**Background**

System integrators and car body shops need a floor-standing six-axis robot arm to spot-weld and to handle large parts. The maker builds industrial robots and sells them from a catalogue, 1,000 of this type a year. It is a middle-priced machine, but a stopped line costs its user far more than the arm's service. The maker has machining, gear cutting, fabrication, paint and assembly shops, and buys castings, forgings, pressings, extrusions, mouldings, composites, heat treatment and electronics.

**Goals**

- Carry 125 kg, with the load's centre up to 300 mm in front of the tool flange.
- Reach 3 m from the base's turning axis to the wrist centre, and work from the floor to 3 m high.
- Turn a full circle on its base. Tilt the tool 110° and turn it 300° each way.
- Main axes at 100°/s or more, wrist axes at 160°/s or more.
- Return to a taught point within 0.5 mm.
- Keep its position count with the power off.

**Constraints**

- Tool face to ISO 9409-1-125-6-M10.
- At most 1,350 kg and 1.2 by 1.2 m at the base, with its lifting fittings. It is moved on forks of 150 by 60 mm and held down by M20 bolts.
- The control cabinet is given: 400 V servo amplifiers, with 20 A for each main axis and 8 A for each wrist axis in continuous duty.
- If the control fails, a main axis at full speed and load must come to rest on mechanical stops.
- Welding hoses wind round the wrist and must not catch the arm's own wiring. They need fixing points along the arm.
- Weld spatter, dust and splashes, 0 to 45 °C, IP54.
- Grease is renewed without opening a gearbox.

# The design

**What 125 kg at 3 m asks of the joints**

I take a shoulder 312 mm ahead of the base axis and 670 mm up, a lower arm of 1,075 mm, and a forearm of 1,635 mm set 225 mm above the elbow. With the lower arm leaning 76° forward, the wrist centre reaches 312 + 1,043 + 1,650 = 3,005 mm.

With the forearm level, the payload on the flange loads the shoulder (J2) with 125 × 9.81 × 2.89 = 3,550 N·m. The elbow with its motors, an estimated 205 kg, adds 205 × 9.81 × 1.04 = 2,100 N·m before the forearm and wrist are counted. A 20 A amplifier at 1.5 N·m/A gives a 30 N·m motor, which through 207 to 1 at 76 % efficiency holds 4,700 N·m. J2 therefore needs help.

**Carrying the arm's own weight**

A counterweight on a 0.5 m lever would need about 1,200 kg to give 5,800 N·m, which uses up the mass limit. A gas spring is compact, but its pressure has to be watched. I choose three nested steel springs in a can that swings behind the shoulder. Together they have 72 N/mm, and their rod pulls a pin 200 mm behind J2. The pull is 16 kN with the arm upright, and 183 mm more stroke at full lean brings it to 29 kN. There the lever is 199 mm: 29 × 0.199 = 5.8 kN·m. J2 is left with an estimated 4,200 N·m at most with the payload on the flange.

**Elbow drive and folding**

A parallelogram would keep the elbow motor (J3) low. But at full lean with the forearm level, the elbow is only 14° from straight. A 250 mm crank in line with the forearm would then have a lever of 60 mm, and 4,000 N·m would pull 67 kN in its rod. J3 gets its own motor and reducer at the elbow. The lower arm stands to one side of the forearm, so the forearm can fold past it. J3 has all of its 312° only with the lower arm forward; further back the controller limits it. If the control fails there, the forearm hits the balancer or base before its stop. That stop must be moved in until the forearm clears both at any lean, which costs some backward fold. Its angle has still to be worked out, by swinging elbow, forearm and wrist past both at every lean, with room for the 2,000 / 87 = 23 mm by which a cup folds up.

**Keeping motors and wires out of the wrist**

Motors for J5 and J6 at the wrist would add 24 × 9.81 × 1.635 = 385 N·m to J3, which has almost nothing to spare, and would put cables among the welding hoses. All three wrist motors stand behind the elbow gearbox. Spur pairs of 25 and 71 teeth turn three nested shafts through the forearm. Mitre gears take J5 and J6 round the corner, and three spur gears carry J6 past the joint. The price is that the motors must make up for each other. At the worst signs the J6 motor turns at 2.84 × (180 + 180 + 31 × 260) = 23,900°/s, just inside its 24,000 (4,000 rpm).

**Reducers and motors**

A planetary reducer with 3 arc minutes of play would move the wrist 2.6 mm at 3 m. I use cycloidal reducers, whose own bearings carry the next link. There are only two motor sizes: 30 N·m for J1 to J3 and 12 N·m for the wrist.

| Axis | Total ratio | Motor holds, 76 % | Rated | Speed |
|---|---|---|---|---|
| J1 | 146 | 3,320 N·m | 3,100 | 130°/s |
| J2 | 207 | 4,720 | 4,700 | 115 |
| J3 | 192 | 4,380 | 4,000 | 125 |
| J4 | 105 | 960 | 940 | 180 |
| J5 | 116 | 1,060 | 940 | 180 |
| J6 | 88 | 800 | 490 | 260 |

With the load 300 mm out, J5 needs 125 × 9.81 × 0.515 = 632 N·m plus the wrist's own weight. J6 holds the load up to 490 / 1,226 = 0.40 m off its axis.

**A full turn with the cables inside**

The J1 motor stands 140 mm beside the axis and drives through a 22 to 90 tooth pair, which leaves the centre free for a pipe of 80 mm bore. The pair's 0.2 mm of backlash moves the wrist 0.2 / 112.5 / 35.6 × 3,005 = 0.15 mm.

The cables lie untied in a braid for 1,540 mm. The 530 mm straight on the axis would twist 350° a metre if it took 185° alone, and the cables bear 340. The bends at its ends share the turn, for an estimated 235° a metre. From the turret the harness follows the lower arm, loops under the root of the forearm and ends at the elbow's motors.

**Stopping an arm that has lost its control**

A fixed block cannot allow ±185°. A loose stop on the base swings from one cheek to the other as the turret's lug pushes it, and ends J1 1.5° past its range. Its 48 mm pin bends over and takes up an estimated 8.4 kJ, against 7.8 kJ from the stretched arm. J3 meets steel cups 42 mm high that fold up and take 2.6 kJ against 2. J2 has pads only 14 mm thick. They are crushed in an overrun, and the arm then lands hard on the iron lug beneath. It brings an estimated 4.3 kJ and has little room: the balancer's springs close up after 11 mm more stroke, which is 11 × 272 / 199 = 15 mm at the stops, 272 mm from J2's axis. One of J3's cups would need 4,300 / 87 = 49 mm. Each pad must give way to a stouter steel cup, 50 mm across with a 10 mm wall, on wider stop faces and set deeper so that J2 loses no lean. The rule that gives J3's cups 87 kN gives it 6 × 300 N/mm² × 10 × √(40 × 10) = 360 kN, which would stop the arm in 4,300 / 360 = 12 mm. The lugs under these cups have still to be worked out together with the run of the J1 cables, which pass about 85 mm from the rear lug.

**Castings, tubes and gears at 1,000 a year**

Patterns pay off at this volume, and cored sand castings give hollow links with their flanges in one piece. Base, turret, lower arm, elbow and wrist housings are ductile iron, milled at the seats. The base cannot be grey iron, because an overrun puts an estimated 255 MPa into its stop seat. Heavy corners of the castings get risers or chills.

The forearm is A356 aluminium, as its weight hangs on J3. Its wall grows from 10 to 20 mm toward the root. A tip force that makes J3's peak of 10,000 N·m leaves 7,900 N·m at the root, and 7,900 / 211 cm³ = 37 MPa. Where the taper ends it is 4,900 / 132 cm³, again 37 MPa.

Gears are 16MnCr5, hobbed or milled and case hardened. Most covers are laser-cut sheet; the balancer's is cast and the round one at the wrist is turned. The six encoder caps per arm are moulded.

**Bought parts**

Motors with brakes, reducers, bearings, seals, springs, plugs and the battery box are bought. Four D cells keep the encoders' turn counts.

**Building and greasing it**

The base is closed from below and takes its pipe and J1 reducer; the turret is lowered on. The J1 motor, the lower arm, the J2 motor and the preloaded balancer follow, then the elbow. The forearm goes on with its shafts inside. The J4 reducer takes the outer shaft's spline, and the three wrist motors are bolted on. The wrist is built on the bench and slides onto the other two shafts, where a pointed nose finds the inner coupling. Harness, panel and the remaining covers come last. Gear rooms have M14 grease ports, and the balancer's pins have nipples.

**Check against the brief**

- Payload 300 mm out: to be tested on J2 and J3. J3 needs about 3,940 + 368 = 4,310 N·m, and its motor holds 4,380. Its reducer is rated at 4,000, but for life, not strength: it bears 10,000 at peak, and turning under 4,310 all the time would still leave (4,000 / 4,310)^(10/3) = 78 % of its rated life. That life must be checked for a spot-welding cycle. J2 needs about 4,570 of 4,700, a thin margin on estimated masses, to be tested.
- Reach and height: met, 3,005 mm out and 670 + 1,075 + 1,650 = 3,395 mm up; the wrist also reaches the floor, as at full lean it could hang to 670 + 260 - 1,650 = -720 mm.
- Travel: met, ±185° at the base, ±125° tilt, ±360° tool turn.
- Speed: met, 115°/s on the slowest main axis and 180°/s on the slowest wrist axes.
- Repeatability: to be tested.
- Position count: met by the battery; cell life to be tested.
- Tool face: met, six M10 threads on a 125 mm circle, an 80 mm recess and a 10 mm pin hole.
- Mass: met, about 1,222 kg with fork pockets.
- Base size: met, about 860 by 1,050 mm.
- Forks and floor: met, openings of 188 by 88 mm and eight 24 mm holes.
- Cabinet: the motors suit it, with 20 A and 8 A at rated torque. With the load 300 mm out at full stretch, J2 and J3 come within 4 % of their 20 A; to be tested.
- Overrun: **missed on J2, and on J3** with the lower arm back, where the forearm hits the balancer or base before its stop; to be tested on all three main axes. J2 is the weak spot: its pads do not absorb the arm's estimated 4.3 kJ, and the iron lug must take the rest.
- Wiring and hoses: met; no wires go beyond the forearm's root, and the forearm has three pairs of M10 threads.
- IP54, temperature and spatter: to be tested.
- Greasing: met, through ports and nipples.
- Price: not costed.

The model that follows doesn't yet have the moved J3 stop or J2's steel cups. Both hold up the arm's release.

design.py (build123d, millimetres) builds the pieces and their assembly, and ends with product, the parts list, where each made piece names the folder of its shop programs. Its other words: bodies: what moves as one, the first standing still; joins: how the copies of a body hold; joints: a tree, each at 0 in the pose drawn; stops: copies that meet at the end of a range; loops: pins that close a linkage; couples: gears, screws, belts and cables; springs: their two ends; order: each copy with the way it comes from, and how far; show: about six seconds of the product at work; stands: false if it is held, hung or bolted down; mounted: what a wall, door or bench holds; yearly: how many are made in a year; spec: the ratings, loads, sizes and flows of such a product; drives: what moves each axis; tools: tool points with their payload; harnesses: wires and cables with their ends, holds and runs, cut to length. Part 1 of 5:

FILE: design.py
"""Six-axis industrial arm, long version: 125 kg payload at 3 m."""
import math
from collections import defaultdict
from functools import cache
from typing import NamedTuple

from build123d import *


X, Y, Z = Vector(1, 0, 0), Vector(0, 1, 0), Vector(0, 0, 1)
ADD, CUT = Mode.ADD, Mode.SUBTRACT


def facing(way, x=0, y=0, z=0, across=None):
    """The plane through a point that looks along an axis."""
    return Plane((x, y, z), x_dir=across or (Y if abs(way.X) else X), z_dir=way)


def polar(radius, angle, about=(0, 0)):
    return about[0] + radius * math.cos(math.radians(angle)), about[1] + radius * math.sin(math.radians(angle))


def circle(count, diameter, start=0):
    return tuple(polar(diameter / 2, start + 360 * k / count) for k in range(count))


def grid(us, vs):
    return tuple((u, v) for u in us for v in vs)


def oblong(u0, u1, v0, v1, r=0):
    return [(u0, v0, r), (u1, v0, r), (u1, v1, r), (u0, v1, r)]


def sector(inner, outer, first, last, r):
    return [(*polar(inner, first), r), (*polar(outer, first), r), (*polar(outer, last), r), (*polar(inner, last), r)]


def octagon(across, r=0):
    return [(*p, r) for p in circle(8, across / math.cos(math.pi / 8), 22.5)]


class Holes(NamedTuple):
    """Like holes that go in from a plane. kind: plain (through), blind, reamed, tapped (blind) or threaded (through)."""
    plane: Plane
    points: tuple
    d: float
    depth: float
    kind: str = "plain"
    counterbore: tuple = ()


class Bore(NamedTuple):
    """A machined round seat: its floor, diameter and depth, the opening in its floor and the chamfer at its mouth."""
    plane: Plane
    d: float
    depth: float
    opening: float = 0
    lead: float = 0.5


class Round(NamedTuple):
    """A turned piece along Z from start: steps of (diameter, up to z); a third number is a cone's last diameter."""
    start: float
    outer: tuple
    inner: tuple = ()


class Teeth(NamedTuple):
    module: float
    count: int
    start: float
    end: float
    backlash: float = 0.03  # off each tooth's thickness


class Keyway(NamedTuple):
    """A round-ended slot on a shaft's +X side: its middle along Z, and its floor from the axis."""
    z: float
    floor: float
    width: float = 4.98  # P9, which grips the key
    length: float = 20


class Groove(NamedTuple):
    """A turned groove: the diameter of its floor, and its flanks along Z."""
    d: float
    low: float
    high: float
    inside: bool = False


class Circlip(NamedTuple):
    """A retaining ring: the diameter of its groove, its thickness, its width opposite the gap, the height of its lugs and their holes."""
    groove: float
    thick: float
    wide: float
    lug: float
    hole: float


class Spring(NamedTuple):
    wire: float
    outside: float
    coils: float
    free: float
    seat: float  # on the piston


class Panel(NamedTuple):
    """A flat of a folded sheet. It hangs on the left of the line start-end of its parent, along which its own x runs."""
    outline: list
    holes: tuple = ()
    parent: int = -1
    start: tuple = ()
    end: tuple = ()
    angle: float = 0
    windows: tuple = ()


class Sheet(NamedTuple):
    thickness: float
    panels: list
    radius: float = 3


class Motor(NamedTuple):
    """A servo motor, along Z from its flange face to the encoder; the shaft points to -Z, the sockets to +X."""
    size: float
    flange: float
    length: float
    rear: float
    pilot: float
    circle: float
    screw: int
    shaft: float
    shoulder: float
    tip: float
    key: tuple  # width, length, and its top from the axis
    draw_bolt: int
    sockets: tuple


class Reducer(NamedTuple):
    """A cycloidal reducer, along Z from the seat of its case's flange to the output."""
    body: float
    back: float
    flange: float
    thick: float
    nose: float
    out: float
    hub: float
    section: float
    bore: float
    case_screw: int
    case_holes: tuple
    grip: float
    out_screw: int
    out_holes: tuple
    out_dowel: tuple = ()


# ---------------------------------------------------------------- axes
SHOULDER_X, SHOULDER_Z = 312, 670
LOWER_ARM, ELBOW_RISE, FOREARM, WRIST = 1075, 225, 1635, 215
J2_POSE, FOREARM_DROOP = -52, 16.5
J3_POSE = J2_POSE - FOREARM_DROOP
J1_RANGE, J2_RANGE, J3_RANGE = (-185, 185), (-60, 76), (-75, 237)
J4_RANGE, J5_RANGE, J6_RANGE = (-360, 360), (-125, 125), (-360, 360)

# ---------------------------------------------------------------- screws (ISO 4762, 12.9, set with thread locker) and edges
PITCH = {3: 0.5, 4: 0.7, 5: 0.8, 6: 1, 8: 1.25, 10: 1.5, 12: 1.75, 14: 1.5, 16: 2, 30: 2}
CLEAR = {3: 3.2, 4: 4.5, 5: 5.5, 6: 6.6, 8: 9, 10: 11, 12: 13.5, 16: 17.5}
HEAD = {3: (5.5, 2.5), 4: (7, 3), 5: (8.5, 4), 6: (10, 5), 8: (13, 6), 10: (16, 8), 12: (18, 10), 16: (24, 14)}
LEAD_IN, TAP_RUNOUT, REAM_STOCK = 0.5, 3, 0.25
EDGE_BREAK = 0.3  # on cut edges that a hand meets
BLEND, RIB_BLEND, PAD_BLEND = 6, 4, 2.5
PRESS, SLIP, PILOT_PLAY = 0.04, 0.04, 0.12
K5, N7, P7 = 0.01, 0.015, 0.04  # a bearing's tight ring: what its journal is over, or its seat under (balls, rollers)
G5, H7 = 0.02, 0.02  # its sliding ring: what the journal is under, or the seat over
# A motor's spur stage has 0.2 of backlash, which lets its centres close by 0.27; pilots and hardening take 0.24 at most.
MOTOR_BACKLASH, WRIST_BACKLASH, SPLINE_PLAY = 0.1, 0.06, 0.05  # off each spur gear's teeth; between a spline and its hub
GASKET, GASKET_FITTED = 2, 1.7
KEY, HUB_KEYWAY = 5, 2.3  # DIN 6885
# Where a pilot or a round dowel centres a piece, a diamond pin clocks it: its two lands stand across the line between them
DIAMOND_LAND, DIAMOND_WAIST, DIAMOND_PLAY = 1.5, 5.5, 0.01  # the head is g6

# ---------------------------------------------------------------- motors and reducers
MAIN_MOTOR = Motor(size=174, flange=20, length=189, rear=207, pilot=114.3, circle=200, screw=12, shaft=35, shoulder=8, tip=70,
                   key=(10, 40, 20.5), draw_bolt=10, sockets=((160, 32), (38, 16)))
WRIST_MOTOR = Motor(size=130, flange=14, length=190, rear=190, pilot=110, circle=145, screw=8, shaft=24, shoulder=7, tip=35,
                    key=(8, 18, 15), draw_bolt=8, sockets=((150, 20),))
PILOT_DEPTH, O_RING, O_RING_GROOVE = 8, 2, (2.8, 1.55)
MOTOR_RING_Z, REDUCER_RING_Z, LIP_PRELOAD, SEAL_OVERSIZE = -3, -3.5, 0.3, 0.3
RING_CHAMFER = 2.8  # an O-ring lies in the corner between this chamfer, a spigot and its flange
RING_CORNER = RING_CHAMFER * (1 - 1 / math.sqrt(2))
J1_REDUCER = Reducer(body=424, back=65, flange=476, thick=30, nose=66, out=75, hub=396, section=12, bore=156, case_screw=12,
                     case_holes=circle(16, 450, 11.25), grip=30, out_screw=16,
                     out_holes=tuple(polar(178, 45 + 90 * k + step) for k in range(4) for step in (-9, 0, 9)))
J2_REDUCER = Reducer(body=320, back=60, flange=370, thick=25, nose=50, out=65, hub=278, section=18, bore=52, case_screw=12,
                     case_holes=circle(16, 346, 11.25), grip=25, out_screw=16, out_holes=circle(12, 210, 15))
J3_REDUCER = Reducer(body=280, back=55, flange=325, thick=25, nose=48, out=62, hub=244, section=16, bore=52, case_screw=12,
                     case_holes=circle(16, 304, 11.25), grip=25, out_screw=12, out_holes=circle(18, 200, 10))
J4_REDUCER = Reducer(body=172, back=46, flange=204, thick=22, nose=30, out=37, hub=152, section=8, bore=68, case_screw=8,
                     case_holes=circle(12, 188, 15), grip=22, out_screw=8, out_holes=circle(12, 126, 15))
J5_REDUCER = Reducer(body=156, back=38, flange=204, thick=20, nose=20, out=25, hub=134, section=10, bore=40, case_screw=8,
                     case_holes=circle(12, 188, 15), grip=11, out_screw=8, out_holes=circle(16, 104, 11.25))
J6_REDUCER = Reducer(body=124, back=7, flange=164, thick=22, nose=36, out=43, hub=107, section=7, bore=30, case_screw=8,
                     case_holes=circle(8, 144, 22.5), grip=22, out_screw=8, out_holes=circle(12, 62, 90)[1:], out_dowel=circle(1, 62, 90))
RATIO = {"J1": 35.6, "J2": 207, "J3": 192, "J4": 37, "J5": 41, "J6": 31}
OUTPUT_RING = {"J1": 380, "J2": 180, "J3": 175, "J4": 110, "J5": 80, "J6": 42}  # bores of the O-rings in the output faces; the J1 screws lie inside theirs, in flange sealant


def motor_holes(motor, plane, depth, kind="tapped"):
    return Holes(plane, circle(4, motor.circle, 45), motor.screw, depth, kind)


def case_holes(reducer, plane, depth, kind="tapped"):
    return Holes(plane, reducer.case_holes, reducer.case_screw, depth, kind)


def port(plane, depth):
    """A grease port, M14 x 1.5; in a thick wall a narrower passage leads on from it."""
    if depth < 20:
        return [Holes(plane, ((0, 0),), 14, depth, "threaded")]
    return [Holes(plane, ((0, 0),), 14, 15, "tapped"), Holes(plane, ((0, 0),), 10, depth)]


def ring_groove(pilot, z):
    wide, deep = O_RING_GROOVE
    return Groove(pilot - 2 * deep, z - wide / 2, z + wide / 2)


# ---------------------------------------------------------------- zero marks: an axis is mastered where its two marks line up
# J2 and J3 have notched plates, which are stuck on in the mastering fixture; the others have drilled dots.
ZERO_PLATE = Sheet(1, [Panel([(-12, -5, 1), (-0.6, -5), (0, -1), (0.6, -5), (12, -5, 1), (12, 5, 1), (-12, 5, 1)])])


def zero_dot(plane):
    return Holes(plane.offset(0.5), ((0, 0),), 3, 2.5, "blind")


# ---------------------------------------------------------------- cable clips: the bundle runs along a seat's Y
TRUNK, ARM_TRUNK, WRIST_BRANCH, BRANCH, CLIP_BAND, CLIP_EAR = 35, 28, 19, 15, 2, 12


def clip_hole(plane, bundle):
    return Holes(plane, ((bundle / 2 + CLIP_EAR, 0),), 6, 11, "tapped")


# ---------------------------------------------------------------- base
BASE_HALF, BASE_REAR, BASE_TOP, BASE_WAIST, BASE_WALL, FOOT_TOP = 305, -425, 200, 185, 16, 38
BOX_HALF, BOX_TOP, COLLAR_R, WELL_FLOOR = 205, 232, 262, 152
J1_SEAT = facing(Z, z=225)
# The turret's lug swings the stop against one cheek or the other, so J1 ends 1.5 degrees past its range both ways.
# In an overrun the soft pin bends over at about 170 kN and is renewed. That takes up 8.4 kJ; the stretched arm brings 7.8 at most.
STOP_PIVOT, STOP_LINK, STOP_R, STOP_THICK, STOP_SWING = facing(Z, -295, 0, 203), 90, 33, 34, 70
STOP_PIN = [(0, 0), (STOP_R - 3, 0), (STOP_R - 3, 48, 3), (24, 48, 2), (24, 95, 3), (0, 95)]
STOP_EYE, STOP_SOLE = Bore(facing(-Z, z=STOP_THICK), 40.3, STOP_THICK, 40.3), facing(-Z)
STOP_OUTLINE = oblong(-STOP_LINK - STOP_R, STOP_R, -STOP_R, STOP_R, STOP_R)
STOP_BOSS = [(0, -94), (16, -94, 4), (40, -56, 10), (40, 0), (0, 0)]
BAY_APEX, BAY_HALF, BAY_FLOOR = STOP_R / math.sin(math.radians(STOP_SWING)), 118, -2
BAY_SIDE = [(BAY_APEX - BAY_HALF / math.tan(math.radians(STOP_SWING)), BAY_HALF, 25), (-140, BAY_HALF)]
STOP_BAY = [(BAY_APEX, 0), *BAY_SIDE, *((u, -v, *r) for u, v, *r in BAY_SIDE[::-1])]
STOP_BUSH = Round(-45, ((40 - SLIP, STOP_THICK + 1), (54, STOP_THICK + 8)), ((CLEAR[16], STOP_THICK + 2), (26, STOP_THICK + 8)))
FORK_Z, FORK_X, FORK_TUBE, FORK_LENGTH, FORK_PLATE_T = 148, 325, (200, 100, 6, 12), 130, 20
FORK_SCREWS = grid((105, 155), (-25, 25))
PANEL_FACE = facing(-X, BASE_REAR, 0, 110, across=-Y)
PANEL_SCREWS = grid((-172, -86, 0, 86, 172), (-82, 82)) + grid((-172, 172), (0,))
PANEL_WINDOW = oblong(-158, 158, -68, 68, 15)
SOCKETS = {"Signal socket": (25, 84, 103), "Power socket": (110, 110, 130)}  # sizes 16B and 24B: place, length of the insert, distance of the screws
BATTERY_AT, BATTERY_SCREWS = -90, grid((-50, 50), (-50, 50))
CHEEK_TOP, CHEEK_THREADS = facing(Z, z=BOX_TOP), grid((-385, -305), (-160, 160))
PIPE_SCREWS = circle(4, 116, 45)
BOTTOM_SEAT, BOTTOM_T, LEDGE, LEDGE_THICK = facing(-Z, z=14), 4, (BASE_WALL + 2, BASE_WALL + 26), 20  # the milled ledge runs all round, so far inside the base's outline
BOTTOM_SCREWS = tuple((x, s * y) for x, y in ((275, 52), (275, 155), (173, 173), *grid((155, 52, -52, -155), (273,)), (-173, 193), (-283, 175), (-393, 175), (-393, 58)) for s in (-1, 1))
BASE_CLIP, BASE_CLIP_POST = facing(-X, -99, 130, 62, across=Z), oblong(-8, 72, -14, 14, 6)  # its screw faces the panel's window
BASE_PORT, EARTH_SEAT, PANEL_EARTH = facing(Y, 0, BASE_HALF, 168), facing(-X, -300, -70, 158), (68, -52)
LUG_PALM, LUG_BARREL, LUG_END, WASHER_T = 1.7, 5.5, 18, 1.6  # tubular lug 6 mm2, M6
PORT_RIB, EARTH_POST = oblong(-16, 16, 225, BASE_HALF), oblong(-14, 14, -40, 14, 8)
BASE_FEET = oblong(-BASE_HALF + 1, BASE_HALF - 4, -BASE_HALF + 5, BASE_HALF - 5, 40)
BASE_COLLAR = [(0, 0), (COLLAR_R + 6, 0), (COLLAR_R, J1_SEAT.origin.Z - 4, 10), (242, J1_SEAT.origin.Z - 3), (241, J1_SEAT.origin.Z), (0, J1_SEAT.origin.Z)]
STOP_GUIDE = oblong(BASE_REAR + 7, -264, -BOX_HALF + 6, BOX_HALF - 6, 22)
PANEL_PAD = oblong(-188, 188, -110, 98, 6)
FORK_PAD = oblong(-172, 172, 0, 192, 6)
WELL_OUTSIDE = [(0, WELL_FLOOR - 27), (70, WELL_FLOOR - 27), (90, WELL_FLOOR - 22), (238, WELL_FLOOR - 22, 20), (240, BASE_TOP), (0, BASE_TOP)]
WELL_INSIDE = [(0, 100), (42, 100), (42, WELL_FLOOR), (215, WELL_FLOOR, 6), (215, J1_SEAT.origin.Z - 20), (0, J1_SEAT.origin.Z - 20)]
BASE_BORES = [Bore(facing(Z, z=J1_SEAT.origin.Z - 20), J1_REDUCER.body, 20, J1_REDUCER.body), Bore(facing(Z, z=WELL_FLOOR - 8), 134, 8, 84),
              Bore(facing(Z, z=WELL_FLOOR - 27), 90, 19, 90, RING_CHAMFER), Bore(STOP_PIVOT.offset(STOP_BUSH.start), 40, -STOP_BUSH.start)]
BASE_HOLES = [
    case_holes(J1_REDUCER, J1_SEAT, 24),
    Holes(facing(Z, z=FOOT_TOP), tuple((sx * u, sy * v) for u, v in ((275, 232), (222, 275)) for sx, sy in grid((-1, 1), (-1, 1))), 24, FOOT_TOP, counterbore=(40, 2)),
    Holes(BASE_BORES[1].plane, PIPE_SCREWS, 6, 11, "tapped"),
    Holes(BASE_BORES[3].plane, ((0, 0),), 16, 32, "tapped"), Holes(CHEEK_TOP, CHEEK_THREADS, 10, 15, "tapped"),
    Holes(PANEL_FACE, PANEL_SCREWS, 6, 12, "tapped"),
    *[Holes(facing(Y * side, 0, side * BASE_HALF, FORK_Z), tuple((s * u, v) for u, v in FORK_SCREWS for s in (-1, 1)), 12, 20, "threaded") for side in (-1, 1)],
    clip_hole(BASE_CLIP, TRUNK), Holes(EARTH_SEAT, ((0, 0),), 6, 13, "tapped"), *port(BASE_PORT, 92), zero_dot(facing(-Y, 0, -COLLAR_R, 209)),
    Holes(BOTTOM_SEAT, BOTTOM_SCREWS, 6, 12, "tapped")]
CABLE_PIPE = Round(-8, ((90 - PILOT_PLAY, 0), (133, 7), (90, 242)), ((80, 242),))
CABLE_PIPE_HOLES = [Holes(facing(-Z), PIPE_SCREWS, CLEAR[6], 7)]
# A guide lines each mouth of the pipe. It is pressed in until its barb snaps into a groove, which also holds it when it shrinks in the cold
GUIDE_DEPTH, GUIDE_BARB, BARB_GROOVE, BARB_LAND, BARB_PLAY = 12, 80.8, 81.2, 8, 0.1
PIPE_GUIDE = Round(-GUIDE_DEPTH, ((79.4, -BARB_LAND - 1, GUIDE_BARB), (GUIDE_BARB, 0), (89, 10)), ((72, 2), (72, 10, 83)))
GUIDE_NECK = Groove(79.8, -BARB_LAND - BARB_PLAY, 0)
PIPE_GROOVES = [Groove(BARB_GROOVE, low, low + GUIDE_DEPTH - BARB_LAND, True) for low in (CABLE_PIPE.start + BARB_LAND, CABLE_PIPE.outer[-1][1] - GUIDE_DEPTH)]
PIPE_SEAL = (32, 84, 12)  # a greased ring of closed-cell foam shuts the pipe round the cables: hole, outside, thickness
FORK_PLATE = Sheet(FORK_PLATE_T, [Panel(oblong(80, FORK_X + FORK_LENGTH / 2 + 8, -46, 46, 8))])
FORK_PLATE_HOLES = [Holes(facing(Z, z=FORK_PLATE_T), FORK_SCREWS, CLEAR[12], FORK_PLATE_T)]
CONNECTOR_PANEL = Sheet(4, [Panel(oblong(-186, 186, -96, 96, 8), [(*p, CLEAR[6]) for p in PANEL_SCREWS],
                                  windows=[*[oblong(u - 18, u + 18, -size / 2 - 1, size / 2 + 1, 2) for u, size, _ in SOCKETS.values()], oblong(BATTERY_AT - 43, BATTERY_AT + 43, -43, 43, 2)])])
PANEL_GASKET = Sheet(GASKET, [CONNECTOR_PANEL.panels[0]._replace(windows=[PANEL_WINDOW])])
SOCKET_SCREWS = {name: grid((-16, 16), (-apart / 2, apart / 2)) for name, (_, _, apart) in SOCKETS.items()}
CONNECTOR_PANEL_HOLES = [
    Holes(facing(Z, z=4), (*[(SOCKETS[name][0] + u, v) for name in SOCKETS for u, v in SOCKET_SCREWS[name]], *[(BATTERY_AT + u, v) for u, v in BATTERY_SCREWS]), 4, 4, "threaded"),
    Holes(facing(Z, z=4), (PANEL_EARTH,), 6, 4, "threaded")]

# ---------------------------------------------------------------- turret
FOOT_R, FOOT_Z, DECK_R, DECK_Z = 282, (258, 292), 218, 378
J1_OUT = J1_SEAT.offset(J1_REDUCER.out)
J1_PINION_TEETH, CENTRE_TEETH = Teeth(2.5, 22, 162, 191, MOTOR_BACKLASH), Teeth(2.5, 90, 3, 28, MOTOR_BACKLASH)
J1_OFFSET = J1_PINION_TEETH.module * (J1_PINION_TEETH.count + CENTRE_TEETH.count) / 2
J1_MOTOR = facing(Z, 0, -J1_OFFSET, 495, across=-X)
# A 6011 in the pedestal takes the pinion's tooth force off the motor's shaft. Its seat is bored in one set-up with the J1 pilot
J1_STEADY, PEDESTAL_CORE = (105, 123), 96  # the bearing's faces, down from the motor's flange
J1_STEADY_SEAT = Bore(facing(-Z, 0, J1_MOTOR.origin.Y, J1_MOTOR.origin.Z - J1_STEADY[0] + 2), 90 + H7, 22, 90 + H7, 0)  # the outer ring floats in it; a cast cone leads in
PINION_ROOM = [(0, 0), (PEDESTAL_CORE / 2, 0), (PEDESTAL_CORE / 2, 8 - J1_STEADY[0]), (J1_STEADY_SEAT.d / 2, 2 - J1_STEADY[0]),
               (J1_STEADY_SEAT.d / 2, -2 - J1_STEADY[1]), (46, -2 - J1_STEADY[1]), (46, -200), (0, -200)]
J2_MOTOR = facing(-Y, SHOULDER_X, -32, SHOULDER_Z, across=-Z)
J2_AXIS = facing(Y, SHOULDER_X, 0, SHOULDER_Z)
J2_SEAT = J2_AXIS.offset(75)
DRUM_R, DRUM_END = 218, 125
PIVOT_X, BALANCER_Y, CHEEK_GAP, CHEEK = -312, 188, 164, 34
NEAR_CHEEK, FAR_CHEEK = (BALANCER_Y - CHEEK_GAP - CHEEK, BALANCER_Y - CHEEK_GAP), (BALANCER_Y + CHEEK_GAP, BALANCER_Y + CHEEK_GAP + CHEEK)
NEAR_CHEEK_OUTLINE = [(-262, 280), (-286, 545, 40), (-384, 662, 75), (-303, 808, 25), (-60, 802, 400), (110, 858, 60), (250, 850),
                      (420, 520), (405, 345, 30), (272, 270)]
SHELF_Z = (280, 324)
FAR_CHEEK_OUTLINE = [(-182, SHELF_Z[0] + 2), (-244, 380, 80), (-262, 470, 80), (-398, 664, 62), (-316, 764, 62), (-226, 700, 70), (-130, 430, 120), (20, 392, 150), (165, 392, 15), (165, SHELF_Z[0] + 2)]
WINDOW = [(-243, DECK_Z + 2, 15), (-243, 743, 70), (118, 746, 75), (100, 600, 100), (150, DECK_Z + 2, 15)]
BRIDGE_POCKET = [(72, 752, 14), (104, 810, 14), (200, 812, 8), (140, 742, 10)]
WEB_HOLE, WEB_HOLE_AT = 62, (250, 404)
WING_X, WING_Y, WING_Z = 148, -248, (345, 382)
COVER_Y, COVER_SCREWS = -38, ((-155, 765), (-263, 557), (-168, 458))
PIN_D, PIN_SHANK, PIN_CAP, PIN_SCREWS = 40, 45, 98, circle(4, 72, 45)
PIVOT_FACES = [facing(-Y, PIVOT_X, NEAR_CHEEK[0] + 6, SHOULDER_Z), facing(Y, PIVOT_X, FAR_CHEEK[1] - 6, SHOULDER_Z)]
# The controller brakes J2 short of its pads. In an overrun a pad is crushed and renewed, and the arm comes up against the lug under it, which bears 800 kN.
BUFFER_D, BUFFER_R, BUFFER_Y, BUFFER_HEIGHT, STOP_MARGIN = 50, 272, 96, 14, 1.5
ARM_STOPS = (36, 84)  # the arm's stop faces, in degrees up from its forward direction
BUFFER_SEATS = [Plane(Pos(SHOULDER_X, BUFFER_Y, SHOULDER_Z) * Rot(0, limit + way * STOP_MARGIN - face, 0) * Pos(BUFFER_R, 0, 0) * Rot(90 - 90 * way, 0, 0) * Pos(0, 0, -BUFFER_HEIGHT))
                for face, limit, way in zip(ARM_STOPS, J2_RANGE[::-1], (1, -1))]
TURRET_CLIPS = [facing(-Y, -205, 16, 610), facing(Z, -212, 170, 396), facing(Z, 120, FAR_CHEEK[0] + 32, 396, across=-Y), facing(Y, 0, -72, 436, across=Z)]
FOOT_AND_DECK = [(0, FOOT_Z[0]), (FOOT_R, FOOT_Z[0], 3), (FOOT_R, FOOT_Z[1], 6), (252, FOOT_Z[1], 20), (DECK_R, 318, 16), (DECK_R, DECK_Z, 8), (0, DECK_Z)]
SHELF = [(-228, 120), (160, 120), (160, FAR_CHEEK[1] - 8), (-174, FAR_CHEEK[1] - 8), (-228, 200)]
SHELF_RIBS_X, WING_RIB_X, RIB = (-150, -20, 110), 122, 18
SHELF_RIB = [(150, FOOT_Z[1]), (FAR_CHEEK[0] + 8, FOOT_Z[1]), (FAR_CHEEK[0] + 8, 360), (150, 360)]
STOP_LUG, STOP_LUG_Z = [(258, -37), (390, -11, 10), (390, 11, 10), (258, 37)], (266, 306)
STOP_PATH = [(286, 250), (286, 284), (305, 303, 20), (480, 303), (480, 250)]  # the turret clears the stop's pin all round
WING_RIB = [(-150, FOOT_Z[1] - 4), (-238, FOOT_Z[1] - 4), (-238, WING_Z[0] + 6), (-150, WING_Z[0] + 6)]
PORT_PAD = oblong(-112, 112, -DECK_R - 4, -170)
PEDESTAL = [(0, -122), (74, -122), (74, -116), (62, -116, 10), (62, -20, 10), (76, -19), (0, -19)]
SHOULDER_DRUM = [(0, -20), (166, -20, 6), (169, -52, 5), (187, -52, 6), (192, -16, 14), (DRUM_R, 8, 24), (DRUM_R, DRUM_END, 4), (0, DRUM_END)]
FRONT_WALL = [(200, 296), (200, 279), (282, 279), (409, 342, 30), (428, 500), (402, 500), (385, 358, 20)]  # its root runs into the deck, above the stop's path
INNER_DRUM_RIB = [(-112, FOOT_Z[1]), (112, FOOT_Z[1]), (112, 520), (-44, 520), (-48, 430, 120)]
OUTER_DRUM_RIB = [(-2, 302), (112, 302), (112, 480), (-42, 500), (-46, 400, 60)]
ZERO_MARK_X, ZERO_MARK_TOP = 374, SHOULDER_Z + DRUM_R - 5
ZERO_MARK, J2_MARK = oblong(350, 392, 860, ZERO_MARK_TOP, 3), facing(Z, ZERO_MARK_X, 101, ZERO_MARK_TOP)
REAR_COVER_FACE, REAR_COVER_SCREWS = facing(-X, -252, 215, 400), ((0, -20), (0, 20))
REAR_COVER_POST = [(-252, 306), (-205, 306), (-232, 372, 40), (-232, 432, 4), (-252, 432)]
REAR_COVER = Sheet(2, [Panel([(-12, -55, 4), (133, -55, 4), (133, 30, 4), (-12, 32, 4)], [(*p, CLEAR[6]) for p in REAR_COVER_SCREWS])])
BUFFER_LUGS, BUFFER_LUG_Y = [[(-75, 0), (tip, 0, 5), (tip, -26, 10), (-110, -125)] for tip in (55, 32)], (40, DRUM_END - 1)
CLIP_WEB, CLIP_WEB_FACE = [(-250, 565, 10), (-170, 565, 20), (-102, 518, 10), (-72, 518, 10), (-72, 598, 10), (-124, 655, 10), (-250, 655, 10)], facing(-Y, y=16)
SHIELD_SCREWS = grid((-86,), (533, 577))
CABLE_SHIELD = Sheet(2, [Panel(oblong(-104, -40, 465, 605, 4), [(*p, CLEAR[6]) for p in SHIELD_SCREWS])])  # keeps the J1 leads off the balancer
COVER_POST = oblong(-183, -150, DECK_Z - 10, 474, 12)
CHEEK_PAD, BRIDGE_PAD, BRIDGE_TOP_PAD = oblong(-292, -204, 750, 786, 16), oblong(-50, 36, 758, 794, 5), oblong(-20, 20, -10, 10, 5)
J1_GEAR_ROOM = [(0, FOOT_Z[0]), (243, FOOT_Z[0]), (242, 273, 4), (216, 274), (215, 294), (158, 294), (157, 356, 10), (92, 356, 8), (76, 339, 4), (49, 339), (49, DECK_Z + 1), (0, DECK_Z + 1)]
DECK_POCKET = [(120, -60), (186, -84, 14), (204, 0, 150), (186, 84, 14), (120, 60)]
J2_ROOM = [(0, -40), (38, -40), (38, 4), (163, 4, 8), (163, 55), (0, 55)]
TURRET_BORES = [
    Bore(facing(-Z, z=J1_OUT.origin.Z), J1_REDUCER.hub, 6, 316), Bore(facing(-Z, z=352), 125 + H7, 13, 115, 1.5), Bore(facing(-Z, z=368), 115, 16, 98),
    Bore(J1_MOTOR.offset(-PILOT_DEPTH), MAIN_MOTOR.pilot, PILOT_DEPTH, PEDESTAL_CORE), Bore(J2_MOTOR.offset(-PILOT_DEPTH), MAIN_MOTOR.pilot, PILOT_DEPTH, 76),
    Bore(J2_SEAT.offset(-20), J2_REDUCER.body, 20, J2_REDUCER.body), Bore(J2_SEAT, 380, DRUM_END - 75, J2_REDUCER.body),
    *[Bore(face, PIN_CAP + 2, 6, PIN_SHANK) for face in PIVOT_FACES], *[Bore(face.offset(6 - CHEEK), PIN_SHANK, CHEEK - 6, PIN_SHANK) for face in PIVOT_FACES]]
TURRET_PORTS = [facing(-Y, 0, -DECK_R - 4, 358), facing(X, SHOULDER_X + DRUM_R + 2, 40, SHOULDER_Z)]
FOOT_HOLES = tuple(polar(266, angle) for angle in (35, 165, 195, 215, 270, 325))
BRIDGE_HOLES, CHEEK_HOLES = ((-34, 780), (18, 780)), ((-273, 768), (-223, 768))
BRIDGE_TOP = Plane(Pos(40, sum(NEAR_CHEEK) / 2, 838) * Rot(0, -18, 0))
BRIDGE_FACE = facing(-Y, y=NEAR_CHEEK[0] - 3)
RIM_HOLES = Holes(facing(-Z, z=FOOT_Z[0]), tuple(polar(266, -angle) for angle in (233, 248, 307)), 8.5, FOOT_Z[1] - FOOT_Z[0] + 1)
J1_SCREW_SEATS = Holes(facing(Z, z=DECK_Z + 3), J1_REDUCER.out_holes, 26, 20, "blind")  # machined from the face that lies on the reducer, so the grip is exact
TURRET_TOOLING = [  # the equipment holes run on as tooling holes
    Holes(facing(Z, z=FOOT_Z[1]), FOOT_HOLES, CLEAR[5], FOOT_Z[1] - FOOT_Z[0]), Holes(facing(-Y, y=NEAR_CHEEK[0] - 6), BRIDGE_HOLES + CHEEK_HOLES + ((-118, 768),), CLEAR[5], CHEEK + 7),
    Holes(CLIP_WEB_FACE, grid((-140, -158), (580, 640)), CLEAR[5], 17), Holes(facing(-Y, y=-24), grid((336, 352, 368), (284,)), CLEAR[5], 48)]
TURRET_HOLES = [
    Holes(facing(-Z, z=J1_OUT.origin.Z), tuple((u, -v) for u, v in J1_REDUCER.out_holes), CLEAR[16], DECK_Z - J1_OUT.origin.Z),
    motor_holes(MAIN_MOTOR, J1_MOTOR, 20, "threaded"), motor_holes(MAIN_MOTOR, J2_MOTOR, 23), case_holes(J2_REDUCER, J2_SEAT, 24),
    *[Holes(face, PIN_SCREWS, 6, 14, "tapped") for face in PIVOT_FACES],
    Holes(facing(-Y, 0, WING_Y, 363), tuple((s * WING_X + u, 0) for s in (-1, 1) for u in (-25, 0, 25)), 12, 20, "tapped"),
    Holes(BRIDGE_FACE, BRIDGE_HOLES, 10, 15, "tapped"), Holes(BRIDGE_TOP, ((0, 0),), 12, 20, "tapped"),
    Holes(facing(-Y, y=NEAR_CHEEK[0] - 5), CHEEK_HOLES, 12, 20, "tapped"),
    Holes(facing(-Y, y=COVER_Y), COVER_SCREWS, 8, 17, "tapped"), Holes(CLIP_WEB_FACE, SHIELD_SCREWS, 6, 17, "threaded"),
    Holes(facing(Z, z=FOOT_Z[1]), FOOT_HOLES, 10, 15, "tapped"),
    *[clip_hole(seat, d) for seat, d in zip(TURRET_CLIPS, (TRUNK, ARM_TRUNK, ARM_TRUNK, BRANCH))],
    *[Holes(seat, ((0, 0),), 10, 17, "tapped") for seat in BUFFER_SEATS],
    Holes(REAR_COVER_FACE, REAR_COVER_SCREWS, 6, 12, "tapped"), zero_dot(facing(-Y, 0, -FOOT_R, 266)),
    *[Holes(Plane(Rot(0, 0, angle) * facing(-Y, 0, -FOOT_R, 273).location), ((0, 0),), 8, 12, "tapped") for angle in (-8, -4, 4, 8)],  # for the mastering fixture
    *port(TURRET_PORTS[0], 46), *port(TURRET_PORTS[1], 58)]
CENTRE_GEAR = Round(0, ((160, 3), (230, 28), (108, 37), (100 + 2 * K5, 50)), ((104, 4), (93, 50)))
CENTRE_GEAR_HOLES = [Holes(facing(Z, z=28), circle(6, 136), CLEAR[8], 28, counterbore=(14, 9))]
SUN_THREADS = [Holes(facing(Z, z=J1_REDUCER.out + 2), CENTRE_GEAR_HOLES[0].points, 8, 16, "threaded")]
J1_PINION = Round(8, ((54.6, J1_STEADY[0] - 8), (55 + K5, J1_STEADY[1]), (62, 132), (47, 162), (60, 191)), ((35, 72), (11, 179), (18, 191)))
J1_CIRCLIP = Circlip(52, 2, 5.4, 7.2, 2.5)  # DIN 471
J1_CIRCLIP_GROOVE = Groove(J1_CIRCLIP.groove, J1_STEADY[0] - 2.15, J1_STEADY[0])
J1_CHIP_ROOM, MOTOR_KEYWAY = Groove(44, 53, 59, True), 3.3  # a pinion's keyway, DIN 6885, runs out in a groove
MOTOR_KEY_PLAY = 0.1  # a pinion slides freely over its motor's key; the draw bolt then clamps it to the shaft's shoulder, so the play is no backlash
CABLE_COVER = Sheet(2, [
    Panel([(-97, 783, 4), (-177, 783), (-288, 553), (-288, 433, 4), (-144, 433, 4), (-144, 482, 3), (-172, 482, 3), (-172, 530, 3), (-144, 530, 3), (-144, 676, 4), (-97, 690, 4)],
          [(*p, CLEAR[8]) for p in COVER_SCREWS]),
    Panel([(0, 0), (math.hypot(111, 230), 0), (math.hypot(111, 230), 22, 3), (0, 22, 3)], (), 0, (-288, 553), (-177, 783), -90),
    Panel([(0, 0), (70, 0), (70, 22, 3), (0, 22, 3)], (), 0, (-172, 783), (-102, 783), -90)])

# ---------------------------------------------------------------- balancer, along Z from its pivot
CRANK, CAN_R, CAN_WALL, CAN_REAR, CAN_MOUTH, CAN_COVER_T = 200, 146, 11, -205, 300, 22
PISTON_BACK, ROD_D, EYE_SHANK, TRUNNION_Y = 570, 40, 82, 161
# The springs pull 16 kN with the arm upright and 29 kN at full lean. That leaves J2 about 4200 N m at most with the payload on the flange.
# A spring maker coils them hot, presets and peens them. At full lean they bear 660, 700 and 730 MPa, with the curvature counted.
OUTER_SPRING, MIDDLE_SPRING, INNER_SPRING = Spring(24, 248, 8.5, 665, 0), Spring(19, 194, 10.5, 660, 4), Spring(15, 150, 13.5, 660, 8)
CRANK_PIN = polar(CRANK, 180 - J2_POSE, (SHOULDER_X - PIVOT_X, 0))
PIN_REACH, CAN_TILT = math.hypot(*CRANK_PIN), -math.degrees(math.atan2(CRANK_PIN[1], CRANK_PIN[0]))
SPRING_FITTED = CAN_MOUTH - 6 - (PIN_REACH - PISTON_BACK)
CAN_SCREWS = circle(8, 272, 22.5)
CAN_OUTSIDE = [(0, CAN_REAR), (78, CAN_REAR, 3), (81, CAN_REAR + 5), (CAN_R, CAN_REAR + 12, 38), (CAN_R, CAN_MOUTH), (0, CAN_MOUTH)]
TRUNNION = [(0, 120), (62, 120), (46, TRUNNION_Y), (0, TRUNNION_Y)]
PIVOT_BEARING, EYE_BEARING = (PIN_D, 62, 23), (PIN_D, 68, 38)  # static ratings 67 kN for 15 kN of load, and 116 kN for 29 kN
LIFTING_BOSS = [(0, 30), (21, 30), (17, 128, 6), (0, 128)]
CAN_INSIDE = [(0, CAN_REAR + 15), (75, CAN_REAR + 15), (CAN_R - CAN_WALL, CAN_REAR + 22, 28), (CAN_R - CAN_WALL, CAN_MOUTH - 55), (126, CAN_MOUTH - 30), (0, CAN_MOUTH - 30)]
# Each pivot bearing lies between a shoulder and a circlip, and its inner ring against the step of the pin.
PIVOT_SHOULDER, PIVOT_RELIEF, PIVOT_CIRCLIP = 133, 54, Circlip(65, 2, 5.5, 7.3, 2.5)  # DIN 472
PIVOT_SEATS = [Bore(facing(Y * s, y=s * PIVOT_SHOULDER), PIVOT_BEARING[1] - P7, TRUNNION_Y - PIVOT_SHOULDER) for s in (-1, 1)]
PIVOT_FLOORS = [Bore(seat.plane.offset(-1), PIVOT_RELIEF, 1) for seat in PIVOT_SEATS]
PIVOT_GROOVES = [Holes(seat.plane.offset(PIVOT_BEARING[2] + 2.15), ((0, 0),), PIVOT_CIRCLIP.groove, 2.15, "blind") for seat in PIVOT_SEATS]
CAN_BORE = Bore(facing(Z, z=CAN_MOUTH - 30), 252, 30, 252)
CAN_HOLES = [Holes(facing(Z, z=CAN_MOUTH), CAN_SCREWS, 10, 21, "tapped"), Holes(facing(-Z, z=CAN_REAR), ((0, -55), (0, 55)), 10, 15, "threaded")]
CAN_COVER = Round(-90, ((70, -14), (119, -6), (252 - 0.1, 0), (2 * CAN_R, CAN_COVER_T), (76, 36)), ((46, -60), (42, -8), (46, 36)))
CAN_COVER_HOLES = [Holes(facing(Z, z=CAN_COVER_T), CAN_SCREWS, CLEAR[10], CAN_COVER_T, counterbore=(17, 10))]
ROD_UNDERSIZE = 0.07  # the rod is ground so far under its size, and the chrome brings it to f7, to run in bushes that close to H7 in their seats
ROD = Round(-40, ((30, -5), (27, 0), (ROD_D - ROD_UNDERSIZE, PISTON_BACK - EYE_SHANK), (27, PISTON_BACK - EYE_SHANK + 5), (30, PISTON_BACK - EYE_SHANK + 34)))
# The rod is tightened into its eye by two flats, and a cross pin locks the thread.
ROD_FLATS, CROSS_PIN, CROSS_PIN_AT = (36, PISTON_BACK - EYE_SHANK - 10, 14), (6, 36), 26  # the flats: across, middle and width
ROD_HOLES = [Holes(facing(Y, 0, 15, PISTON_BACK - EYE_SHANK + CROSS_PIN_AT), ((0, 0),), CROSS_PIN[0], 30)]
PISTON = Round(-22, ((248, 0), (199, MIDDLE_SPRING.seat), (155, INNER_SPRING.seat), (119, 14)), ((0, 0), (41, 14)))
PISTON_HOLES = [Holes(facing(-Z, z=PISTON.start), ((0, 0),), 30, -PISTON.start, "threaded")]
EYE_R, EYE_WIDTH = 48, EYE_BEARING[2]
EYE_OUTLINE = [(-EYE_SHANK, -24), (-30, -EYE_R, 20), (EYE_R, -EYE_R, EYE_R), (EYE_R, EYE_R, EYE_R), (-30, EYE_R, 20), (-EYE_SHANK, 24)]
# The eye's land lies between two snap rings in the grooves of the bearing's outer ring.
EYE_LAND, SNAP_RING = 28, (65.8, 71.4, 2)
EYE_BORE = Bore(facing(Z, z=-EYE_LAND / 2), EYE_BEARING[1] - P7, EYE_LAND, EYE_BEARING[1])
EYE_RECESSES = [Bore(facing(Z * s, z=s * EYE_LAND / 2), 76, (EYE_WIDTH - EYE_LAND) / 2, EYE_BEARING[1]) for s in (1, -1)]
EYE_HOLES = [Holes(facing(-X, -EYE_SHANK), ((0, 0),), 30, 37, "tapped"), Holes(facing(Z, CROSS_PIN_AT - EYE_SHANK, 0, EYE_WIDTH / 2), ((0, 0),), CROSS_PIN[0], EYE_WIDTH)]
PIN_END_PLAY, PIN_INSIDE = 0.4, BALANCER_Y + PIVOT_SHOULDER - PIVOT_FACES[1].origin.Y
PIVOT_PIN = Round(PIN_INSIDE - PIVOT_FLOORS[1].depth + PIN_END_PLAY, ((PIN_D - 0.02, PIN_INSIDE + PIVOT_BEARING[2] + 0.5), (PIN_SHANK - 0.02, 0), (PIN_CAP, 10)))
ROD_PIN = Round(-112, ((PIN_D - 0.02, 0), (PIN_CAP - 6, 10)))
NIPPLE_SEAT = facing(Z, z=10)
PIN_HOLES = [Holes(NIPPLE_SEAT, PIN_SCREWS, CLEAR[6], 10, counterbore=(11, 6)), Holes(NIPPLE_SEAT, circle(4, 26, 45), 6, 8, "tapped"), Holes(NIPPLE_SEAT, ((0, 0),), 8, 8, "tapped")]
PIVOT_GREASE_WAY = [Holes(NIPPLE_SEAT, ((0, 0),), 6.5, NIPPLE_SEAT.origin.Z - PIVOT_PIN.start)]  # to the bearing's open, inner side

# ---------------------------------------------------------------- lower arm, along Z from J2
ARM_PARTING, ARM_DRAFT = 228, 1.5
ARM_ROWS = [  # z, back, front, near, far
    (0, -110, 194, 136, 304), (130, -96, 200, 120, 306), (260, -64, 204, 108, 307), (390, -52, 204, 128, 306), (520, -48, 200, 152, 302),
    (650, -48, 198, 168, 297), (780, -58, 194, 178, 290), (910, -85, 186, 184, 278), (1040, -120, 174, 186, 266)]
ARM_ROOM = [(192, -56, 190, 164, 295), (390, -40, 192, 164, 294), (555, -36, 187, 171, 289), (720, -40, 184, 186, 281), (900, -66, 174, 196, 267)]
ARM_SIDE_ROOM = [(190, 200), (190, 520), (168, 520), (124, 290, 100), (124, 236, 12), (153, 234, 10), (153, 200, 12)]
ARM_POCKETS = [([(178, 84, 8), (178, 222, 8), (76, 222, 8), (76, 184, 20), (140, 140, 100)], 158, 288), (sector(254, 296, 41, 50, 8), 98, 172), (sector(251, 284, 73, 80, 8), 98, 172)]
SHOULDER_HUB, ELBOW_HUB = (204, 131, 310), (186, 181, 284)  # radius, near face, far face
J2_OUT_Y, J3_SEAT_Y, HUB_FLOOR = J2_SEAT.origin.Y + J2_REDUCER.out, 128, 28
J3_OUT_Y = J3_SEAT_Y + J3_REDUCER.out
CLEVIS = [(-22, 378, 8), (-45, 378, 8), (-74, 262, 300), (-130, 170, 200), (-288, 0, 62), (-150, -125), (0, 0)]
CLEVIS_Y = (137, 252)
SCOOP = [(-150, 520), (-45, 480, 60), (16, 385, 150), (24, 195), (-150, 195)]
ARM_PAD_Y, ARM_CABLE_X = 314, 70
ARM_GATE, ARM_GATE_PAD = facing(Y, 0, ARM_PARTING, -SHOULDER_HUB[0] - 1, across=-Z), (70, 24)
ARM_CORE_HOLES = ((150, 300), (150, 730))
ARM_CLIPS = [facing(Y, ARM_CABLE_X, ARM_PAD_Y, z, across=-X) for z in (330, 830)]
ARM_COVER_FACE = facing(Y, ARM_CABLE_X, ARM_PAD_Y, 540)
ARM_COVER_SCREWS = grid((-78, 78), (-85, 85))
ARM_SIDE_FACE, ARM_SIDE_THREADS, ARM_SIDE_BOSS = facing(-Y, y=106), ((120, 300), (172, 276)), [(0, -10), (11, -10), (9, 0), (0, 0)]
ROD_PIN_FACE = facing(Y, -CRANK, CLEVIS_Y[1] - 2)
EYE_ON_PIN = BALANCER_Y - ROD_PIN_FACE.origin.Y
ROD_GREASE_WAY = [Holes(NIPPLE_SEAT, ((0, 0),), 6.5, NIPPLE_SEAT.origin.Z - EYE_ON_PIN + 3, "blind"),  # to the groove in the bearing's inner ring
                  Holes(facing(Y, 0, PIN_D / 2, EYE_ON_PIN), ((0, 0),), 4, PIN_D / 2, "blind")]
FRONT_STOP_BLOCK = sector(232, 318, ARM_STOPS[0], ARM_STOPS[0] + 19, 8)
REAR_STOP_BLOCK = sector(229, 304, ARM_STOPS[1] - 15, ARM_STOPS[1], 8)
BUFFER_RELIEF, BUFFER_RELIEF_Y = sector(210, 316, ARM_STOPS[1], ARM_STOPS[1] + 12, 8), 70  # the beam stands back to the rear stop face, clear of the pad and its lug
# Just past each end of J3 the elbow's lug meets a soft steel cup, which folds up at about 87 kN and takes up 2.6 kJ; the forearm brings 2 at most
J3_LUG, J3_STOP_Y, J3_STOP_ROOT, CUP_R, CUP_Y, CUP_HEIGHT, CUP_FLOOR = (-8.5, 2.5), 146, 200, 222, 161, 42, 4
CRUSH_CUP = Round(0, ((30, CUP_HEIGHT),), ((CLEAR[8], CUP_FLOOR), (21, CUP_HEIGHT)))
J3_STOPS = (J3_LUG[1] + J3_RANGE[1] + STOP_MARGIN, J3_LUG[0] + J3_RANGE[0] - STOP_MARGIN + 360)
J3_MARK_ANGLE, CUP_SPLAY = sum(J3_STOPS) / 2, math.radians(J3_STOPS[1] - J3_STOPS[0]) / 2
J3_BLOCK_PLANE = Plane(facing(-Y, 0, CUP_Y, LOWER_ARM).location * Rot(0, 0, J3_MARK_ANGLE))
J3_STOP_BLOCK = [(r, s * (r * math.sin(CUP_SPLAY) - CUP_HEIGHT) / math.cos(CUP_SPLAY), 3) for r, s in ((204, -1), (246, -1), (246, 1), (204, 1))]
CUP_SEATS = [Plane(Pos(0, CUP_Y, LOWER_ARM) * Rot(0, -angle, 0) * Pos(CUP_R, 0, 0) * Rot(90 + 90 * way, 0, 0) * Pos(0, 0, -CUP_HEIGHT) * Rot(-way, 0, 0)) for angle, way in zip(J3_STOPS, (1, -1))]
ARM_MARKS = [facing(-Y, y=80).location * Rot(0, 0, -math.degrees(math.atan2(ZERO_MARK_X - SHOULDER_X, ZERO_MARK_TOP - SHOULDER_Z))) * Pos(0, 241),
             J3_BLOCK_PLANE.offset(CUP_Y - J3_STOP_Y).location * Rot(0, 0, -90) * Pos(0, 224)]
DRUM_RELIEF = [(0, 60), (230, 60), (226, SHOULDER_HUB[1] + 8), (0, SHOULDER_HUB[1] + 8)]
ARM_CLIP_PAD = oblong(-18, 42, -17, 17, 10)
ARM_COVER_BOSS = [(0, -22), (16, -22), (13, 0), (0, 0)]
SHOULDER_RECESS = [(-128, -176, 122), (176, -176, 176), (176, 176, 176), (-128, 176, 122)]
ELBOW_RECESS = [(0, 0), (156, 0, 12), (160, 80), (0, 80)]
ROD_PIN_RELIEF = [(0, 0), (52, 0), (55, 70), (0, 70)]
SEAT_RELIEF = [(0, -5), (78, -5), (80, 0), (80, 20), (0, 20)]
CLEVIS_SLOT = oblong(-330, -146, -190, 230, 10)
ARM_BORES = [Bore(facing(-Y, y=J2_OUT_Y), J2_REDUCER.hub, J2_OUT_Y - SHOULDER_HUB[1], 160), Bore(facing(-Y, 0, J3_OUT_Y, LOWER_ARM), J3_REDUCER.hub, J3_OUT_Y - ELBOW_HUB[1], 160)]
ROD_PIN_BORE = Bore(facing(Y, -CRANK, CLEVIS_Y[0] - 7), PIN_D, ROD_PIN_FACE.origin.Y - CLEVIS_Y[0] + 7, PIN_D)
ARM_PORTS = [facing(Y, 0, J2_OUT_Y + HUB_FLOOR), facing(Y, 0, J3_OUT_Y + HUB_FLOOR, LOWER_ARM)]
ARM_HOLES = [
    Holes(ARM_PORTS[0], J2_REDUCER.out_holes, CLEAR[16], HUB_FLOOR, counterbore=(26, 1)), Holes(ARM_PORTS[1], J3_REDUCER.out_holes, CLEAR[12], HUB_FLOOR, counterbore=(20, 1)),
    Holes(ROD_PIN_FACE, PIN_SCREWS, 6, 14, "tapped"),
    Holes(ARM_COVER_FACE, ARM_COVER_SCREWS, 6, 12, "tapped"), *[clip_hole(seat, ARM_TRUNK) for seat in ARM_CLIPS], *[h for p in ARM_PORTS for h in port(p, HUB_FLOOR - 5)],
    *[Holes(seat, ((0, 0),), 8, 14, "tapped") for seat in CUP_SEATS], Holes(ARM_SIDE_FACE, ARM_SIDE_THREADS, 6, 10, "tapped")]
ARM_COVER_HEIGHT = 38
ARM_COVER = Sheet(2, [
    Panel(oblong(-56, 56, -105, 105)),
    Panel(oblong(0, 210, 0, ARM_COVER_HEIGHT - 8), (), 0, (-56, -105), (-56, 105), -90), Panel(oblong(0, 210, 0, ARM_COVER_HEIGHT - 8), (), 0, (56, 105), (56, -105), -90),
    *[Panel([(0, 0), (210, 0), (210, 26, 6), (0, 26, 6)], ((20, 14, 7), (190, 14, 7)), k, (0, ARM_COVER_HEIGHT - 8), (210, ARM_COVER_HEIGHT - 8), 90) for k in (1, 2)]])

# ---------------------------------------------------------------- elbow housing and forearm, along X from J3
J3_SEAT, J3_MOTOR = facing(Y, y=J3_SEAT_Y), facing(-Y, y=28, across=-Z)
ELBOW_R, ELBOW_END, ELBOW_SIDE, ELBOW_TOP = 197, 175, -150, 365
FOREARM_AXIS = facing(X, z=ELBOW_RISE)
GEARBOX_BACK, GEARBOX_FRONT, GEARBOX_R, GEAR_ROOM = 140, 275, 146, (128, 162, 248)
PINION_COUNT, WHEEL_COUNT, ELBOW_MODULE = 25, 71, 2
MOTOR_ANGLE = {"J4": 45, "J5": 135, "J6": 225}
WRIST_MOTOR_AT = {j: polar(ELBOW_MODULE * (PINION_COUNT + WHEEL_COUNT) / 2, a, (0, ELBOW_RISE)) for j, a in MOTOR_ANGLE.items()}
WRIST_MOTORS = {j: facing(-X, GEARBOX_BACK, *at, across=-Z if j == "J4" else -Y) for j, at in WRIST_MOTOR_AT.items()}
DOWEL, DOWEL_AT = (10, 24), (0, 112)
FOREARM_RIM, FOREARM_LAND, SPIGOT_HEIGHT = 128, 121, 8
FOREARM_SCREWS, FOREARM_SPIGOT, FOREARM_FLANGE = circle(12, 224, 15), 170, 18
GUARD_SCREWS, GUARD_TAB, GUARD_FOOT_SCREW = grid((152,), (-95, 0, 95)), (-153, 40, 95), (153, ELBOW_SIDE, 324)
ELBOW_PORTS = [facing(-Y, 188, ELBOW_SIDE - 3, 269), facing(-Y, 192, ELBOW_SIDE - 3, 145), facing(-Y, -110, 37, -53), facing(-Y, -47, 37, -112)]
ELBOW_PADS_Z, SIDE_BOSS = (-53, 55), facing(-Y, 146, ELBOW_SIDE - 3, -90)
ELBOW_DRUM = [(0, 40), (146, 40, 8), (156, 62, 20), (ELBOW_R, 100, 25), (ELBOW_R, ELBOW_END, 4), (0, ELBOW_END)]
GEARBOX = oblong(ELBOW_SIDE, 142, 84, ELBOW_TOP, 36)
GEARBOX_NOSE = [(0, 200), (GEARBOX_R - 8, 200), (GEARBOX_R - 8, 222), (GEARBOX_R, 230, 6), (GEARBOX_R, GEARBOX_FRONT - 3, 8), (131, GEARBOX_FRONT - 3), (130, GEARBOX_FRONT), (0, GEARBOX_FRONT)]
SIDE_PLATE = [(146, 130), (146, -50, 30), (92, -70, 8), (92, -106, 8), (208, -112, 40), (250, -92, 10), (250, 130)]
ELBOW_FRONT_WALL = [(ELBOW_SIDE + 4, -90), (60, -90, 30), (138, 20, 40), (138, 170), (ELBOW_SIDE + 4, 170)]
ELBOW_WEB = [(30, -172), (240, -84), (240, 150), (30, 150)]
ELBOW_FLOOR = [(100, -104), (208, -109, 40), (246, -90), (240, -76), (205, -93, 30), (100, -90)]
MARK_R, MARK_HALF = 218, 8
ELBOW_ZERO_MARK, ELBOW_STOP_LUG = sector(180, MARK_R, J3_MARK_ANGLE - MARK_HALF, J3_MARK_ANGLE + MARK_HALF, 6), sector(184, 240, *J3_LUG, 4)
ELBOW_CLAMP_LUGS = [sector(160, 193, angle - 4.5, angle + 4.5, 3) for angle in (240, 271)]
J3_MARK = Rot(0, 90 - J3_MARK_ANGLE, 0) * Pos(0, 130, MARK_R * math.cos(math.radians(MARK_HALF))) * Rot(0, 0, 180)
ELBOW_CLIPS = {  # seat and bundle
    "elbow clip": (facing(-Z, 196, -68, 46, across=Vector(-1, 2, 0)), ARM_TRUNK), "J3 clip": (facing(-Y, 107, ELBOW_SIDE, -52), BRANCH),
    "wrist clip": (facing(-Y, 105, ELBOW_SIDE, 102), WRIST_BRANCH), "upper clip": (facing(-Y, 107, ELBOW_SIDE, 176), BRANCH)}
CLIP_POST, CLIP_TONGUE = oblong(-6, 38, -11, 11, 6), oblong(4, 52, -11, 11, 5)
CABLE_WINDOW = oblong(-108, -12, -15, 66, 22)
# The tail bearing of the three shafts floats on a wave washer, which takes up the 0.5 that their lengths may add up to
SHAFT_TAIL, TAIL_FLOAT, WAVE_WASHER = 158, 1.4, (26.4, 31.6, 0.4, 1.6)  # the washer: bore, outside, sheet, height
GEARBOX_INSIDE = [(0, 154), (13, 154), (13, 164), (26, 164), (28, GEAR_ROOM[1]), (GEAR_ROOM[0], GEAR_ROOM[1], 4), (GEAR_ROOM[0], GEAR_ROOM[2], 4), (0, GEAR_ROOM[2])]
J3_ROOM = [(0, 20), (38, 20), (38, 64), (138, 64, 8), (143, 74), (143, J3_SEAT_Y - 20), (0, J3_SEAT_Y - 20)]
ELBOW_BORES = [
    Bore(J3_SEAT, 336, ELBOW_END - J3_SEAT_Y, J3_REDUCER.body), Bore(J3_SEAT.offset(-20), J3_REDUCER.body, 20, J3_REDUCER.body),
    Bore(J3_MOTOR.offset(-PILOT_DEPTH), MAIN_MOTOR.pilot, PILOT_DEPTH, 76), *[Bore(p.offset(-PILOT_DEPTH), WRIST_MOTOR.pilot, PILOT_DEPTH, 60) for p in WRIST_MOTORS.values()],
    Bore(FOREARM_AXIS.offset(GEAR_ROOM[2]), FOREARM_SPIGOT, GEARBOX_FRONT - GEAR_ROOM[2], FOREARM_SPIGOT, RING_CHAMFER), Bore(FOREARM_AXIS.offset(SHAFT_TAIL - TAIL_FLOAT), 32 + H7, 6 + TAIL_FLOAT, 26)]
